Subject: Copper pitcher for our tea rooms and shops

Hello,

We run a group of tea rooms and sell kitchenware beside them. We would like a lidded copper pitcher for tea, coffee and hot water, used at the table and sold in the shops. It should look worked by hand. We expect to take 3,000 a year. It is a middle-priced product: buyers will pay for honest work, but not for a showpiece.

It must hold at least 1 litre. With the lid shut it has to fit a shelf 200 mm high and 200 mm deep, spout and handle included. It stands on a 145 mm hotplate and its foot must not overhang the plate. The plate is kept low and there is always water in the pot. Empty, it should weigh no more than 750 g.

A 200 ml cup should fill in about 5 seconds without dribbling. Our staff catch the leaves in a hand strainer at the cup. They hold the pot with a folded cloth, so two fingers need at least 25 mm of clear depth at the grip.

Lids get lost, so this one must stay with the pot. The thumb of the carrying hand should raise it with no more than 5 N. It must stay open by itself during filling, and stay shut while the last cup is poured. The mouth should be at least 75 mm clear, for a brush.

Pots are snatched up full, so the handle must take two and a half times the full weight. The open lid gets pushed too, and should stand 20 N without bending. Everything the drink touches must meet the EU food-contact rules.

Please tell us what you would propose.

Kind regards

The designer's answer:

**What the numbers ask for**

A litre of water and a 750 g pot weigh about 17 N, so the snatch load is about 43 N. I design the handle for 50 N upward at the grip, and for 20 N sideways when a full pot is rolled over. The water stays at or below 100 °C and there is no pressure. That allows soft solder, as long as the pot is never heated dry.

**A cone, because of the shelf and the thumb**

A straight pot with an 86 mm bore needs 172 mm of depth for a litre. The lid and knob add more than 30 mm, so it misses the 200 mm shelf. A straight pot of 115 mm bore is low enough, but its lid has 1.8 times the area and sits further from its hinge. The thumb force more than doubles, to nearly the 5 N limit.

A cone gives the wide foot and the small mouth together. The wall is 57.5 mm in radius at the floor, leans in 5.5 degrees and ends at 144 mm. The pouring lip is at 140 mm, and the volume below that level is about 1.10 litres. The mouth is 86 mm clear.

I make all the sheet parts from 0.8 mm copper, except the plate behind the handle. Body, bottom, lid and spout come to about 550 g as drawn. In 1.0 mm they would gain some 140 g and take the pot past 750 g.

The body is spun as a flanged cone on a solid mandrel, and its small end is then opened. A rolled and soldered cone would put a seam through the wall that I want to hammer. Draw dies would not pay at 3,000 a year. The price of spinning is that the steep wall thins to about 0.6 mm. Two swaged ribs near the foot, two near the top and a mouth curled over a 1.6 mm copper wire keep it round. Six staggered rows of hammer marks, 0.35 mm deep, give the worked surface and harden copper that annealing has softened.

The bottom is a separate spun disc. Its rim is rolled over the body's flange into a 4 mm bead, 127 mm across. The seam carries the load and solder only seals it.

**Pouring without breaking the rim**

A lip pulled out of the mouth would break the round rim that the lid sits on. A closed tubular spout is hard to tin and to brush. I choose an open trough soldered outside the wall, fed through holes in the wall. It unrolls to a flat blank, so it is laser cut, folded and rolled.

With 20 mm of head, water passes a hole at about 0.63 m/s. One 12 mm hole gives 113 mm² × 630 mm/s × 0.6, or 43 ml/s. The cup needs 40 ml/s, and a few leaves would spoil that. Three holes give 339 mm² and about 128 ml/s. The short lip then becomes the limit, at an estimated 70 ml/s. The holes are at 130, 113 and 96 mm, with 5 mm of wall between them. The lowest one drains the trough when the pot is set down.

The edge of each cheek is turned in as a 3 × 30 mm lap, so the spout hangs on soldered area and not on a sheet edge. The upper ribs run out beside it, so the laps lie on smooth wall.

**One casting for grip and hinge**

A loose lid on a chain needs a second hand, so the lid is hinged. A hinge on the mouth would need its own bracket on thin copper. The handle is there already, so I put the hinge in it. A handle bent from strip would again need an added hinge block. A sand casting in brass CC754S has the block in one piece, and a sand pattern suits this volume. It is cast flat, parted on its middle plane, with 2 degrees of draft.

The strap is mostly 8 to 9.5 mm wide and 4.5 to 7 mm thick. If its upper arm took the whole 50 N, the moment just above the upper foot would be 50 N × 38 mm. On a section modulus of about 32 mm³ that is some 60 MPa, against roughly 80 MPa for sand-cast brass at yield.

Two oval feet, 31 × 20 mm, lie across the wall with their centres 46 mm apart in height. With the pot held level, its weight acts at its axis, some 50 mm inside the feet. At 50 N that pulls the upper foot with about 50 × 50 / 46 = 54 N, or 27 N a rivet. That is 4 MPa in a 3 mm shank. The rivets are bought copper DIN 660 3 × 10. They clamp 4.15 mm of foot, up to 0.8 mm of wall and 1 mm of plate, and leave 4 mm of shank. The closing head and the play in the hole take about 3.6 mm of it. They sit 11 degrees either side of the strap, where an 8 mm rivet snap gets past it.

The wall needs help. Alone, the copper round the feet would have to be work-hardened to about 200 MPa, and soft copper yields at about 60. So a tinned copper plate, 1 mm thick, 44 mm wide and 77 mm high, lies inside behind both feet. The upper ribs stay above it and the hammer marks stop beside it, so it sits on smooth wall. With 0.6 mm of wall it makes 1.6 mm, and the stress at the feet falls to 200 × (0.6 / 1.6)², or 28 MPa.

At the plate's edge the wall is alone again. There 50 N × 50 mm spreads to about 0.5 N on each millimetre of edge. Round the upper foot alone, 50 N × 38 mm would make over 4 N, so the 200 MPa falls to about 25. The plate gives a little, but twice that is still below yield.

**A lid that balances both ways**

The lid is one spinning, with its hollow knob, a brim folded double and a 5 mm skirt that enters the mouth. A cast brass leaf is soldered on the dome. It has a thumb piece above and a lug below, which turns on a 2.5 mm brass pin in the handle's slot. The play is 0.15 mm on the pin and 0.4 mm between the cheeks.

The pin lies 60 mm behind the pot's axis and 147 mm up, 3 mm above the seat, so the brim lifts off without scraping. Lid and leaf weigh about 110 g. Their centre of mass is about 52 mm ahead of the pin and 8 mm above it. The thumb pushes 27 mm above the pin, so it needs 1.1 N × 52 / 27, about 2 N.

At 107.5 degrees the thumb piece lies on the handle. The centre of mass is then 52 × 0.30 + 8 × 0.95, or 23 mm, behind the pin, and the lid stays open with no spring or catch. In pouring, the lid's weight holds it shut until the pot is tipped about 99 degrees.

**Tin, solder and the order of work**

The inside is wiped with tin, and so is the wall behind the spout. The solder is lead-free.

1. Curl the mouth over its wire, hammer the wall, then drill and tin it.
2. Rivet the handle on, through the plate inside, while the foot is open and a stake can reach in. Sweat the feet and the plate on and flood the inner rivet heads with solder.
3. Roll the bottom over the flange and solder the seam.
4. Solder the spout on, centred by a jig pegged in the top hole.
5. Seat the lid, hang the leaf on a trial pin and solder the two together, so that the lid shuts flat.
6. Fit the pin and peen both ends into their countersinks.
7. Wash, polish the whole pot, and test for leaks, rocking and clean pouring.
8. Wind the grip with cane and glue it down.

**Check against the brief**

- Capacity, 1 litre: met, about 1.10 litres to the lip.
- Shelf, 200 × 200 mm: met, 178 mm high and 176 mm from lip to handle.
- Hotplate, 145 mm: met, the foot is 127 mm.
- Empty mass, 750 g: met as drawn, about 700 g with the wall at 0.8 mm. The changes below may add 50 g, which alone would use up the margin; the wall's thinning to 0.6 mm gives back up to 80 g. The disc and the cap must be sized within that, and a finished pot is to be weighed.
- Cup in 5 seconds: expected from the 70 ml/s estimate. Flow and dribbling are to be tested.
- Finger depth, 25 mm: met, at least 26 mm inside the cane from 92 to 130 mm up, and over 40 mm at the widest. Below that the loop closes in.
- Thumb force, 5 N: met, about 2 N.
- Lid stays with the pot and stays open: met as drawn. The pin is peened in, and at 107.5 degrees the centre of mass is 23 mm behind it. The new stop for the cap must keep it behind.
- Lid stays shut: met as drawn, but only just for the last drops. Its weight holds it up to about 99 degrees. The last drops need about 96, where it is nearly in balance, so the thumb should rest on it. The balance must be worked out again with the disc and the cap.
- Mouth, 75 mm: met, 86 mm.
- Handle at 2.5 times full weight: met by the sums above, in the brass, the rivets and the backed wall. The sum for the plate's edge is rough, so a loaded sample is to be tested.
- Open lid, 20 N: not met in soft copper, and to be tested. I estimate about 140 MPa in the dome; soft copper yields at about 60, so a copper disc must be brazed inside, under the leaf, before the lid is hammered and tinned, and sized with the lid's balance. A much harder push will kink it, and solder alone holds the leaf.
- Food contact: tin and lead-free solder are chosen for it; migration is to be tested.
- Price: not costed. A costing at 3,000 a year must show, before release, that the pot stays middle-priced.

The bare handle gets hot and needs the cloth. A shop buyer may have none, so the grip is wound with 1.2 mm cane from about 84 to 131 mm up. How warm the cane gets on a full pot is to be tested.

The thumb piece is bare brass and gets hot too, so it must be capped with wood. The cap shifts the lid's open stop. Its shape, its fixing and the new stop have to be worked out.

Some other weak points stay open. The 12 mm holes let leaves through, so a shop buyer needs a strainer as your staff do. A pot boiled dry can lose its tin and its solder. Yours always hold water, but a shop buyer's may not, so the shop pots must carry a warning against dry heat. Will that do for your shops?

**Hot brass and soft copper**

The model that follows has neither the disc in the lid nor the cap on the thumb piece yet. Both hold up its release, since a burnt thumb can spill hot tea, and the open lid must stand its 20 N.

design.py (build123d, millimetres) builds the pieces and their assembly, and ends with product, the parts list, where each made piece names the folder of its shop programs. Its other words: bodies: what moves as one, the first standing still; joins: how the copies of a body hold; joints: a tree, each at 0 in the pose drawn; holds_by: the pair that keeps a setting, or hand, or load; stops: copies that meet at the end of a range; order: each copy with the way it comes from, and how far; show: about six seconds of the product at work; set: formed after fitting; carries: the load of its use; yearly: how many are made in a year; spec: the ratings, loads, sizes and flows of such a product.

FILE: design.py
"""Hammered copper jug with a hinged lid and a cast brass handle. The spout points to -y, the handle to +y."""
from math import asin, cos, degrees, radians, sin, tan

from build123d import *


HEIGHT = 178
SHEET = 0.8  # all the copper but the back plate; spinning thins the steep walls to about 0.6
BEND_R = 2 * SHEET
DENT_DEPTH = 0.35  # of a hammer mark

# Body
WALL_R, TAPER, MOUTH_Z = 57.5, 5.5, 144  # the cone's radius at the floor, its lean, its top
FLANGE_R = 61.5  # lies inside the bottom's bead
WIRE_D, WIRE_ARC, CURL_ANGLE = 1.6, 359.5, 270  # the mouth is curled over a wire
RIB_W, RIB_RISE, RIB_R = 8, 1.2, 3.5
RIBS = (23, 0), (31, 0), (120, 29), (128, 29)  # height, and degrees either side of the spout at which the rib runs out
DENT_Z, DENT_PITCH, DENT_ROWS, DENTS_ROUND = 44, 10.5, 6, 32  # struck by hand, so less even than this
BODY_PEEN = 25, 9  # the hammer's crown radius and diameter
SMOOTH_Z, SMOOTH_SPREAD = 70, 0.7  # the smooth vee under the spout: its point, and degrees a side for each mm above
POUR_D, POUR_Z = 12, (130, 113, 96)  # holes in the wall behind the spout

# Bottom
FOOT_D, BEAD_R = 127, 2  # flat underneath

# Spout
LIP_Y, LIP_Z = -71, 140
NOSE_R, FLARE = 12, 15
RAKE = 22  # sets where the trough runs out on the wall
LAP_W, LAP_L, LAP_RELIEF = 3, 30, 0.5  # the edge of each cheek is turned in and sweated to the wall
LAP_AT = 125, 15  # height and degrees from the middle at which it touches

# Lid
LID_D, BRIM_T = 92, 2 * SHEET  # the brim is a fold of the sheet, squeezed shut
DOME_D, DOME_R, DOME_Z, SHOULDER_R = 87, 68, 167, 10
KNOB_D, KNOB_RIM, NECK_D, KNOB_BLEND = 20, 4, 18, 5
DIMPLE_R, DIMPLE_DEPTH = 20, 0.15  # left in the knob by the tailstock
SKIRT_D, SKIRT_H, SKIRT_TAPER = 84.5, 5, 10  # enters the mouth and leads the lid in
FACET_RINGS = (23.5, 15), (30.5, 20), (36.5, 25)  # radius, count
LID_PEEN = 90, 11  # nearly flat facets, drawn slightly hollow
SEAT_Y, SEAT_D = 29, 15  # flat under the leaf's pad

# Hinge
PIN_Y, PIN_Z, PIN_D = 60, 147, 2.5
PIN_HOLE, LUG_HOLE, SINK_D = 2.55, 2.65, 3.8
SLOT_W = 4.4
SLOT_DEPTH, SLOT_SLOPE = 5.5, 45  # the slot's floor, under the pin
OPENING = 107.5  # past centre, where the thumb piece lies on the handle

# Handle. Rows are y, z, thickness, width.
DRAFT, EDGE_R, STOCK = 2, 1, 1.6  # of the castings; the stock is milled off their seats
STRAP = [(50, 101, 3, 8), (51.5, 110, 5, 9.5), (52.5, 120, 5, 9.5), (55, 129, 5.5, 9.5), (60.5, 138, 6.5, 9.5), (68, 143.5, 7, 9.5),
         (78, 142, 6, 8.5), (89, 134, 4.5, 8), (97.5, 124.5, 4.5, 8), (101, 114, 4.5, 8), (96.5, 102, 4.5, 8), (85, 92, 4.5, 8),
         (72, 83, 4.5, 8), (62, 72, 4.5, 8), (56, 60, 4.5, 8), (54.5, 50, 3, 7)]
KNUCKLE_W, KNUCKLE_R, KNUCKLE_ARC = 10.5, 4.5, (35, 138)
KNUCKLE_FRONT, KNUCKLE_BACK, KNUCKLE_ROOT = 19, 9, (60, 137)
FOOT_Z, FOOT_W, FOOT_H, FOOT_T = (98, 52), 31, 20, 4.15  # two oval feet that lie across the wall
RIVET_TURN = 11  # degrees either side of the strap, where the snap passes it
RIVET_HOLE = 3.1  # the shank swells to fill it, and is drawn at its bought size
RIVET_D, RIVET_L, RIVET_GRIP, RIVET_HEAD_D, RIVET_HEAD_H = 3, 10, 6, 5.25, 1.8  # DIN 660 3 x 10, drawn with its tail closed to a second head
BACK_Z, BACK_W, BACK_H, BACK_T, BACK_CORNER = 76, 44, 77, 1, 8  # the plate inside the wall behind both feet, between the ribs
STRAP_CUTS, GRIP, CANE_T = 44, slice(19, 35), 1.2  # sections of the strap, those that are wound with cane, and the cane

# Hinge leaf: pad, waist and thumb piece in rows as for the strap, and the lug under them
LEAF = [(23, 163.5, 4.5, 3), (26, 163, 6.5, 9), (31, 162, 7, 11.5), (36.5, 161, 6.5, 9.5), (42, 161.5, 4.5, 4.5),
        (46.5, 165, 5.5, 6), (51, 169.5, 6, 7.5), (57, 174, 5.5, 5)]
RIDGE = 28  # slope of the two top faces
LUG_W, LUG_R, LUG_ARC, LUG_HOLLOW = 4, 4, (50, -180), 20  # the eye lies between the cheeks
LUG_WEB = (50, 153.5), (42, 149.5), (39, 153.5), (32, 157), (33, 160), (42, 161.5), (48, 166), (52.5, 169)  # under waist and pad

HINGE = Pos(0, PIN_Y, PIN_Z) * Rot(Y=90)
SLOT_FLOOR = Pos(0, PIN_Y, PIN_Z) * Rot(X=SLOT_SLOPE) * Pos(Z=-SLOT_DEPTH)
TROUGH = Plane((0, LIP_Y, LIP_Z), x_dir=(1, 0, 0), z_dir=(0, -sin(radians(RAKE)), cos(radians(RAKE))))
STANDING = Align.CENTER, Align.CENTER, Align.MIN
HANGING = Align.CENTER, Align.MAX


def wall(z, out=0):
    """Radius and height of a point of the cone, or of one that stands out from it."""
    return WALL_R - z * tan(radians(TAPER)) + out, z


def on_wall(z, turn=0):
    """A place on the cone, turned from the handle's side: its z points out of the wall, its y down the wall."""
    return Rot(Z=turn) * Pos(0, *wall(z)) * Rot(X=TAPER - 90)


def on_dome(r, turn=0):
    """A place on the dome at radius r, turned from the handle's side: its z points outward."""
    return Pos(Z=DOME_Z - DOME_R) * Rot(Z=turn) * Rot(X=-degrees(asin(r / DOME_R))) * Pos(Z=DOME_R)


CURL_Z = MOUTH_Z - SHEET - WIRE_D / 2 * (1 + sin(radians(TAPER)))
WIRE = (on_wall(CURL_Z, -90) * Pos(Z=WIRE_D / 2)).position
SEAT = on_dome(SEAT_Y) * Pos(Z=-DENT_DEPTH)
RIVET_AT = [on_wall(z, side * RIVET_TURN) for side in (-1, 1) for z in FOOT_Z]
WALL_HOLES = [(on_wall(z, 180), POUR_D) for z in POUR_Z] + [(place, RIVET_HOLE) for place in RIVET_AT]

# The inner face of one cheek of the spout, the wall under its lap, and the axis that the lap is bent about
CHEEK = Plane(TROUGH.location * Pos(Y=NOSE_R) * Rot(Z=-FLARE) * Pos(X=NOSE_R) * Rot(Y=90))
LAND = Plane(on_wall(LAP_AT[0], 180 + LAP_AT[1]))
LAP_AXIS = CHEEK.offset(-SHEET).intersect(LAND.offset(2 * SHEET))
LAP = Plane(LAP_AXIS.intersect(Plane.XY.offset(LIP_Z - SHEET * CHEEK.z_dir.Z)), x_dir=CHEEK.z_dir, z_dir=LAND.z_dir.cross(CHEEK.z_dir))
LAP_BEND = CHEEK.z_dir.get_angle(-LAND.z_dir)


def peen(crown, d):
    """The crowned face of a hammer."""
    high = DENT_DEPTH + SHEET / 4
    with BuildPart() as face:
        with BuildSketch(Plane.XZ):
            with BuildLine():
                dome = Bezier((0, 0), (d / 4, 0), (d / 2, d ** 2 / 8 / crown))
                Polyline(dome @ 1, (d / 2, high), (0, high), (0, 0))
            make_face()
        revolve()
    return face.part


def hammered(shell, places, crown, d):
    """Each blow sinks the outside of the sheet and raises its inside."""
    with BuildPart() as sheet:
        add(shell)
        with Locations(*(place * Pos(Z=-DENT_DEPTH - SHEET) for place in places)):
            add(peen(crown + SHEET, d))
        with Locations(*(place * Pos(Z=-DENT_DEPTH) for place in places)):
            add(peen(crown, d), mode=Mode.SUBTRACT)
    return sheet.part


def wall_line(top):
    """The outside of the plain cone, from the flange to the height top."""
    return FilletPolyline((FLANGE_R, 2 * SHEET), wall(2 * SHEET), wall(top), radius=BEND_R + SHEET / 2)


def rib(z, end, sunk):
    """The form of a swaged rib; sunk by the sheet's thickness, it is the groove inside."""
    first, last = (on_wall(z, 180 + side * end) * Pos(Z=-sunk) for side in (1, -1))
    with BuildSketch(Plane.YZ) as crest:
        Polygon((-RIB_W / 2, -SHEET / 3), (RIB_W / 2, -SHEET / 3), (0, RIB_RISE), align=None)
        fillet(crest.vertices().sort_by(Axis.Y)[-1], RIB_R - sunk)
    with BuildPart() as form:
        revolve(first * crest.sketch, revolution_arc=360 - 2 * end)
        if end:
            nose = revolve(crest.sketch.split(Plane.XZ), revolution_arc=180, mode=Mode.PRIVATE)
            add([first * nose, last * Rot(Z=180) * nose])
    return form.part


def body_blows():
    """Staggered rows of hammer marks; the wall stays smooth under the spout and over the back plate."""
    for row in range(DENT_ROWS):
        z = DENT_Z + row * DENT_PITCH
        for k in range(DENTS_ROUND):
            turn = (k + row % 2 / 2) * 360 / DENTS_ROUND
            under_spout = abs(turn - 180) < (z - SMOOTH_Z) * SMOOTH_SPREAD
            over_plate = abs(turn - 180) > 180 - degrees(asin((BACK_W + BODY_PEEN[1]) / 2 / wall(z)[0]))
            if not (under_spout or over_plate):
                yield on_wall(z, turn)


def make_body():
    with BuildPart() as body:
        with BuildSketch(Plane.XZ):
            with BuildLine():
                side = wall_line(CURL_Z)
                offset(amount=SHEET, side=Side.LEFT)
            make_face()
            with BuildLine():  # curled mouth
                inner = JernArc(side @ 1, side % 1, WIRE_D / 2, -CURL_ANGLE)
                outer = JernArc(side @ 1 + (side % 1).rotate(Axis.Z, 90) * SHEET, side % 1, WIRE_D / 2 + SHEET, -CURL_ANGLE)
                Line(inner @ 0, outer @ 0)
                Line(inner @ 1, outer @ 1)
            make_face()
        revolve()
        for z, end in RIBS:
            add(rib(z, end, 0))
            add(rib(z, end, SHEET), mode=Mode.SUBTRACT)
        for place, d in WALL_HOLES:
            with Locations(place):
                Cylinder(d / 2, 6 * SHEET, mode=Mode.SUBTRACT)
    return hammered(body.part, list(body_blows()), *BODY_PEEN)


def make_rim_wire():
    with BuildPart() as ring:
        with BuildSketch(Plane.XZ):
            with Locations((WIRE.X, WIRE.Z)):
                Circle(WIRE_D / 2)
        revolve(revolution_arc=WIRE_ARC)
    return ring.part


def make_bottom():
    with BuildPart() as bottom:
        with BuildSketch(Plane.XZ):
            with Locations((FOOT_D / 2 - BEAD_R, BEAD_R)):  # the rim, rolled over until it bears on the flange
                Circle(BEAD_R)
                Circle(BEAD_R - SHEET, mode=Mode.SUBTRACT)
            Rectangle(FOOT_D / 2 - BEAD_R, 2 * SHEET, align=Align.MIN, mode=Mode.SUBTRACT)
            Rectangle(FOOT_D / 2 - BEAD_R, SHEET, align=Align.MIN)
        revolve()
    return bottom.part


def spout_inside():
    """The inner face of the trough, from the lip to the wall and to the bends of its laps."""
    with BuildPart() as trim:
        Cone(WALL_R, *wall(LIP_Z), align=STANDING)
        with Locations((0, 0, LIP_Z)):
            Cylinder(FOOT_D, HEIGHT, align=STANDING)
        with BuildSketch(LAP.offset(-LAP_L - LAP_RELIEF)):
            Rectangle(LAP_W, 2 * LAP_W, align=Align.MIN)
        extrude(amount=2 * LAP_L)
        mirror(about=Plane.YZ)
    with BuildLine(TROUGH) as vee:
        nose = CenterArc((0, NOSE_R), NOSE_R, 180 + FLARE, 180 - 2 * FLARE)
        PolarLine(nose @ 0, 2 * NOSE_R, direction=-(nose % 0))
        PolarLine(nose @ 1, 2 * NOSE_R, direction=nose % 1)
    return Shell.extrude(vee.wire().translate(TROUGH.z_dir), TROUGH.z_dir * -LIP_Z / 2) - trim.part


def make_spout():
    trough = Solid.thicken(spout_inside(), SHEET)
    with BuildPart() as spout:
        with BuildSketch(LAP):
            with BuildLine():
                bend = CenterArc((0, 0), SHEET, 0, LAP_BEND)
                PolarLine(bend @ 1, LAP_W, direction=bend % 1)
                offset(amount=SHEET, side=Side.RIGHT)
            make_face()
        extrude(amount=LAP_L, dir=-LAP.z_dir)
        mirror(about=Plane.YZ)
        add(trough)
    return spout.part


def dome_outline():
    """The dome in section, down to the brim."""
    with BuildSketch() as dome:
        with Locations((0, DOME_Z - DOME_R)):
            Circle(DOME_R)
        with Locations((0, MOUTH_Z)):
            Rectangle(DOME_D, DOME_R, align=(Align.CENTER, Align.MIN), mode=Mode.INTERSECT)
        fillet(dome.vertices().group_by(Axis.Y)[1], SHOULDER_R)
    return dome.sketch


def corners(sketch, d, z):
    """The two corners of a section at diameter d and height z."""
    return [v for v in sketch.vertices() if abs(abs(v.X) - d / 2) < 0.1 and abs(v.Y - z) < 0.1]


def make_lid():
    with BuildPart() as lid:
        with BuildSketch(Plane.XZ) as cut:
            add(dome_outline())
            with Locations((0, HEIGHT - KNOB_RIM / 2)):  # knob
                Rectangle(NECK_D, KNOB_D, align=HANGING)
                fillet(cut.vertices().group_by(Axis.Y)[-2], KNOB_BLEND)
                SlotOverall(KNOB_D, KNOB_RIM)
            fillet(cut.vertices().group_by(Axis.Y)[-2], SHEET)
            with Locations((0, MOUTH_Z)):  # skirt
                Trapezoid(SKIRT_D, 2 * SKIRT_H, 90 - SKIRT_TAPER, rotation=180, align=(Align.CENTER, Align.MIN))
            room = offset(amount=-SHEET, mode=Mode.PRIVATE)
            with Locations((0, MOUTH_Z + BRIM_T / 2)):  # brim
                SlotOverall(LID_D, BRIM_T)
            fillet(corners(cut, DOME_D, MOUTH_Z + BRIM_T), SHEET / 2)
            add(room, mode=Mode.SUBTRACT)
            with Locations((0, MOUTH_Z - SKIRT_H)):
                Rectangle(LID_D, HEIGHT, align=Align.MIN, mode=Mode.INTERSECT)
        revolve()
        with Locations((0, 0, HEIGHT - DIMPLE_DEPTH)):
            Sphere(DIMPLE_R, align=STANDING, mode=Mode.SUBTRACT)
        with Locations(SEAT * Pos(Z=-SHEET)):
            Cone(SEAT_D / 2, SEAT_D / 4, SHEET / 2, align=STANDING)
        with Locations(SEAT):
            Cylinder(SEAT_D / 2, SHEET, align=STANDING, mode=Mode.SUBTRACT)
    blows = [on_dome(r, (k + ring / 2) * 360 / count) for ring, (r, count) in enumerate(FACET_RINGS) for k in range(count)]
    return hammered(lid.part, [b for b in blows if b.position.Y < 0 or abs(b.position.X) > SEAT_D / 2], *LID_PEEN)  # smooth under the leaf


def section(thick, width, ridge):
    """Across a casting: its faces fall away from the parting plane, the top one by ridge degrees."""
    top, under = (thick / 2 - width / 2 * tan(radians(slope)) for slope in (ridge, DRAFT))
    with BuildSketch() as cut:
        Polygon((0, -thick / 2), (width / 2, -under), (width / 2, top), (0, thick / 2), (-width / 2, top), (-width / 2, -under), align=None)
        fillet([v for v in cut.vertices() if abs(v.X) > 0.1], min(EDGE_R, 0.4 * (top + under)))
    return cut.face().outer_wire()


def bar(rows, steps, ridge=DRAFT, part=slice(None), wrap=0):
    """A smooth cast bar through rows of y, z, thickness and width, or a part of it made thicker all round by wrap."""
    spine = Edge.make_spline([(thick, y, z) for y, z, thick, width in rows])
    flank = Edge.make_spline([(width, y, z) for y, z, thick, width in rows])
    cuts = []
    for u in [k / steps for k in range(steps + 1)][part]:
        at, way = spine @ u, spine % u
        cuts.append(Plane((0, at.Y, at.Z), x_dir=(-1, 0, 0), z_dir=(0, way.Y, way.Z)) * section(at.X + 2 * wrap, (flank @ u).X + 2 * wrap, ridge))
    return Solid.make_loft(cuts)


def rounded(piece):
    """A bar with both its ends rounded."""
    return piece.fillet(0.8 * EDGE_R, [e for end in piece.faces().sort_by(SortBy.AREA)[:2] for e in end.edges()])


def foot(z):
    """An oval foot as cast: its top follows the wall, and its underside is drafted from the parting plane."""
    under = (FOOT_W / 2) ** 2 / (2 * wall(z)[0]) + STOCK
    with BuildPart() as pad:
        with BuildSketch(Plane(on_wall(z))):
            Ellipse(FOOT_W / 2, FOOT_H / 2)
        extrude(amount=2 * FOOT_T, both=True)
        Cone(wall(0, FOOT_T)[0], *wall(MOUTH_Z, FOOT_T), align=STANDING, mode=Mode.INTERSECT)
        fillet(pad.faces().filter_by(GeomType.CONE).edges(), EDGE_R)
        for side in (1, -1):
            split(bisect_by=Plane(on_wall(z) * Pos(side * FOOT_W / 2, 0, -under) * Rot(Y=-side * DRAFT)))
    return pad.part


def handle_casting():
    """The handle as cast, with stock under its feet."""
    feet = [foot(z) for z in FOOT_Z]
    with BuildPart() as casting:
        with BuildSketch(Plane.YZ):  # knuckle
            with BuildLine():
                eye = CenterArc((PIN_Y, PIN_Z), KNUCKLE_R, *KNUCKLE_ARC)
                back = PolarLine(eye @ 0, KNUCKLE_BACK, direction=-(eye % 0))
                front = PolarLine(eye @ 1, KNUCKLE_FRONT, direction=eye % 1)
                Polyline(front @ 1, KNUCKLE_ROOT, back @ 1)
            make_face()
        extrude(amount=KNUCKLE_W / 2, dir=(1, 0, 0))
        draft(casting.faces().filter_by(Axis.X, reverse=True), Plane.YZ, DRAFT)
        fillet(casting.faces().sort_by(Axis.X)[-1].edges(), EDGE_R)
        mirror(about=Plane.YZ)
        add(bar(STRAP, STRAP_CUTS))
        add(feet)
    return casting.part


def make_handle():
    casting = handle_casting()
    with BuildPart() as handle:
        add(casting)
        Cone(WALL_R, *wall(MOUTH_Z), align=STANDING, mode=Mode.SUBTRACT)  # the feet are hollowed to the wall
        with Locations(SLOT_FLOOR):
            Box(SLOT_W, 10 * SLOT_W, 3 * SLOT_DEPTH, align=STANDING, mode=Mode.SUBTRACT)
        with Locations(*(HINGE * Rot(X=flip) * Pos(Z=KNUCKLE_W / 2) for flip in (0, 180))):
            CounterSinkHole(PIN_HOLE / 2, SINK_D / 2, KNUCKLE_W / 2, 90)
        with Locations(*RIVET_AT):
            Cylinder(RIVET_HOLE / 2, 4 * FOOT_T, mode=Mode.SUBTRACT)
    return handle.part


def make_back_plate():
    """Rolled to fit the inside of the wall."""
    outer, inner = (-depth / cos(radians(TAPER)) for depth in (SHEET, SHEET + BACK_T))
    with BuildPart() as plate:
        with BuildSketch(Plane(on_wall(BACK_Z))):
            RectangleRounded(BACK_W, BACK_H, BACK_CORNER)
        extrude(amount=-BACK_W / 2)
        Cone(wall(0, outer)[0], *wall(MOUTH_Z, outer), align=STANDING, mode=Mode.INTERSECT)
        Cone(wall(0, inner)[0], *wall(MOUTH_Z, inner), align=STANDING, mode=Mode.SUBTRACT)
        with Locations(*RIVET_AT):
            Cylinder(RIVET_HOLE / 2, 4 * FOOT_T, mode=Mode.SUBTRACT)
    return plate.part


def make_winding():
    """The cane round the grip, drawn as a plain sleeve."""
    with BuildPart() as winding:
        add(bar(STRAP, STRAP_CUTS, part=GRIP, wrap=CANE_T))
        add(bar(STRAP, STRAP_CUTS), mode=Mode.SUBTRACT)
    return winding.part


def lug(width):
    with BuildPart() as arm:
        with BuildSketch(Plane.YZ):
            with BuildLine():
                eye = CenterArc((PIN_Y, PIN_Z), LUG_R, *LUG_ARC)
                root = Polyline(eye @ 1, *LUG_WEB)
                RadiusArc(root @ 1, eye @ 0, -LUG_HOLLOW)
            make_face()
        extrude(amount=width / 2, dir=(1, 0, 0))
        draft(arm.faces().filter_by(Axis.X, reverse=True), Plane.YZ, DRAFT)
        mirror(about=Plane.YZ)
    return arm.part


def leaf_casting():
    """The hinge leaf as cast, with stock under its pad and heel."""
    with BuildPart() as casting:
        add(lug(LUG_W))
        add(rounded(bar(LEAF, 18, RIDGE)))
    return casting.part


def leaf_seat():
    """The lid under the leaf in section: the flat for the pad, then dome and shoulder for the web's heel."""
    with BuildSketch() as seat:
        add(dome_outline())
        with Locations(Pos(SEAT.position.Y, SEAT.position.Z) * Rot(Z=SEAT.orientation.X)):
            Rectangle(SEAT_D, SHEET, align=(Align.CENTER, Align.MIN), mode=Mode.SUBTRACT)
    return seat.sketch


def make_hinge_leaf():
    casting = leaf_casting()
    with BuildPart() as leaf:
        add(casting)
        with BuildSketch(Plane.YZ):
            add(leaf_seat())
        extrude(amount=SEAT_D, both=True, mode=Mode.SUBTRACT)
        with Locations(HINGE):
            Cylinder(LUG_HOLE / 2, 2 * LUG_W, mode=Mode.SUBTRACT)
    return leaf.part


def make_hinge_pin():
    end, sink = KNUCKLE_W / 2, (SINK_D - PIN_D) / 2
    with BuildPart() as pin:
        with BuildSketch(Plane.XZ):  # both ends are peened flush into the cheeks
            Polygon((0, 0), (PIN_D / 2, 0), (PIN_D / 2, end - sink), (SINK_D / 2, end), (0, end), align=None)
        revolve()
        mirror(about=Plane.XY)
    return pin.part


def make_rivet():
    r = RIVET_HEAD_D / 2
    with BuildPart() as rivet:
        with BuildSketch(Plane.XZ):
            with BuildLine():
                RadiusArc((0, RIVET_HEAD_H), (r, 0), (r ** 2 + RIVET_HEAD_H ** 2) / (2 * RIVET_HEAD_H))
                Polyline((r, 0), (RIVET_D / 2, 0), (RIVET_D / 2, -RIVET_GRIP / 2), (0, -RIVET_GRIP / 2), (0, RIVET_HEAD_H))
            make_face()
        revolve()
        mirror(about=Plane.XY.offset(-RIVET_GRIP / 2))
    return rivet.part


if __name__ == "__main__":
    rivet = make_rivet()
    assembly = Compound(children=[
        Location() * make_body(),  # Body-1
        Location() * make_rim_wire(),  # Rim wire-1
        Location() * make_bottom(),  # Bottom-1
        Location() * make_spout(),  # Spout-1
        Location() * make_handle(),  # Handle-1
        Location() * make_back_plate(),  # Back plate-1
        *[place * Pos(Z=FOOT_T) * rivet for place in RIVET_AT],  # Rivet
        Location() * make_lid(),  # Lid-1
        Location() * make_hinge_leaf(),  # Hinge leaf-1
        HINGE * make_hinge_pin(),  # Hinge pin-1
        Location() * make_winding(),  # Winding-1
    ])

RIVETS = [f"Rivet-{n + 1}" for n in range(len(RIVET_AT))]
product = {
    "name": "Hammered copper jug with hinged lid",
    "yearly": 3000,

    # Body, bottom, spout, lid and back plate are wiped with tin inside, and so is the wall behind the spout; their finish names the outside only
    "pieces": {
        "Body": {"folder": "body", "material": "copper", "finish": "copper", "set": True},
        "Rim wire": {"folder": "rim_wire", "material": "copper", "finish": "copper"},
        "Bottom": {"folder": "bottom", "material": "copper", "finish": "copper", "set": True},
        "Spout": {"folder": "spout", "material": "copper", "finish": "copper"},
        "Lid": {"folder": "lid", "material": "copper", "finish": "copper"},
        "Handle": {"folder": "handle", "material": "brass CC754S", "finish": "brass"},
        "Back plate": {"folder": "back_plate", "material": "copper", "finish": "copper"},
        "Winding": {"folder": "winding", "material": "wood (split cane)", "finish": "wood", "set": True},
        "Hinge leaf": {"folder": "hinge_leaf", "material": "brass CC754S", "finish": "brass"},
        "Hinge pin": {"folder": "hinge_pin", "material": "brass C260", "finish": "brass", "set": True},
        "Rivet": {"bought": f"RIVET {RIVET_D}x{RIVET_GRIP}", "sold_as": f"DIN 660 {RIVET_D}x{RIVET_L} Cu", "material": "copper", "finish": "copper"},  # named by its grip
    },
    "bodies": {"pot": ["Body-1"], "lid": ["Lid-1", "Hinge leaf-1"]},
    "joins": [  # the crimps are rolled seams; the solder is soft and lead-free, and its fillets are not drawn
        ["Body-1", "Rim wire-1", "crimp"],
        ["Bottom-1", "Body-1", "crimp"],
        ["Bottom-1", "Body-1", "solder"],
        ["Spout-1", "Body-1", "solder"],  # sweated under both laps, with a fillet all round that fills their reliefs
        ["Handle-1", "Body-1", "solder"],  # both feet are sweated on after riveting, so they can't rock
        ["Back plate-1", "Body-1", "solder"],  # sweated on over its whole face
        *[[rivet, "Back plate-1", "solder"] for rivet in RIVETS],  # flooded from inside: it seals the holes, the rivets carry
        ["Winding-1", "Handle-1", "glue"],
        ["Hinge leaf-1", "Lid-1", "solder"],  # from the pad's toe to the heel on the shoulder, with a 1.5 mm fillet all round
        ["Hinge pin-1", "Handle-1", "stake"],
    ],
    # The hand only swings the lid; its own weight keeps it on either stop
    "joints": [{"name": "lid", "type": "hinge", "on": "pot", "moves": "lid", "at": [0, PIN_Y, PIN_Z], "axis": [-1, 0, 0], "range": [0, OPENING], "holds_by": "hand"}],
    "stops": [{"joint": "lid", "at": 0, "between": ["Lid-1", "Body-1"]}, {"joint": "lid", "at": OPENING, "between": ["Hinge leaf-1", "Handle-1"]}],
    "order": [
        {"put": ["Rim wire-1"]},
        {"put": ["Body-1"], "from": [0, 0, -1], "travel": 15},
        {"put": ["Handle-1"], "from": list(on_wall(0).z_axis.direction), "travel": 30},
        {"put": ["Back plate-1"], "from": list(-on_wall(0).z_axis.direction), "travel": 15},  # through the open foot
        # The rivets go in from inside and bear on a stake through the open foot; the snap closes them outside
        *[{"put": [rivet], "from": list(-place.z_axis.direction), "travel": 15} for rivet, place in zip(RIVETS, RIVET_AT)],
        {"put": ["Bottom-1"], "from": [0, 0, -1], "travel": 20},
        {"put": ["Spout-1"], "from": [0, -1, 0], "travel": 30},  # centred for soldering by a jig that is pegged in the top pour hole
        {"put": ["Lid-1"], "from": [0, 0, 1], "travel": 30},
        {"put": ["Hinge leaf-1"], "from": [0, 0, 1], "travel": 30},  # soldered to the seated lid, on a trial pin, so that the lid shuts flat
        {"put": ["Hinge pin-1"], "from": [1, 0, 0], "travel": 15},
        {"put": ["Winding-1"], "from": [0, 1, 0], "travel": 30},  # wound on in place, after polishing
    ],
    "carries": [{"on": ["Bottom-1"], "newtons": 11}],  # 1.1 litres of water

    "spec": {
        "size": [FOOT_D, 176, HEIGHT],
        "grams": 700,
        "loads": [
            {"on": "Handle-1", "newtons": 50, "way": [0, 0, 1], "at": [0, *STRAP[7][:2]]},  # three times the full weight
            {"on": "Handle-1", "newtons": 20, "way": [1, 0, 0], "at": [0, *STRAP[9][:2]]},  # the full jug rolled on its side
            {"on": "Hinge leaf-1", "newtons": 50, "way": [0, -1, 0], "at": [0, *LEAF[-1][:2]]},  # a thumb holding the lid down
            {"on": "Spout-1", "newtons": 50, "way": [0, 0, -1], "at": [0, LIP_Y, LIP_Z]},  # a knock on the lip
            {"joint": "lid", "newtons": 20},  # a push on the open lid, with the pot held
            {"in": "Body-1", "bar": 0.014},  # filled to the lip
        ],
        # The head is that of the mouth over the lip, with the jug tipped 45 degrees
        "flows": [{"of": "water", "bar": 0.002, "in": [0, 0, LIP_Z - 2], "out": [0, LIP_Y + NOSE_R, LIP_Z - 2], "bore": 10}],
    },
    "show": [{"move": {"lid": OPENING}, "seconds": 2}, {"move": {"lid": OPENING}, "seconds": 1.5}, {"move": {"lid": 0}, "seconds": 2}],
}
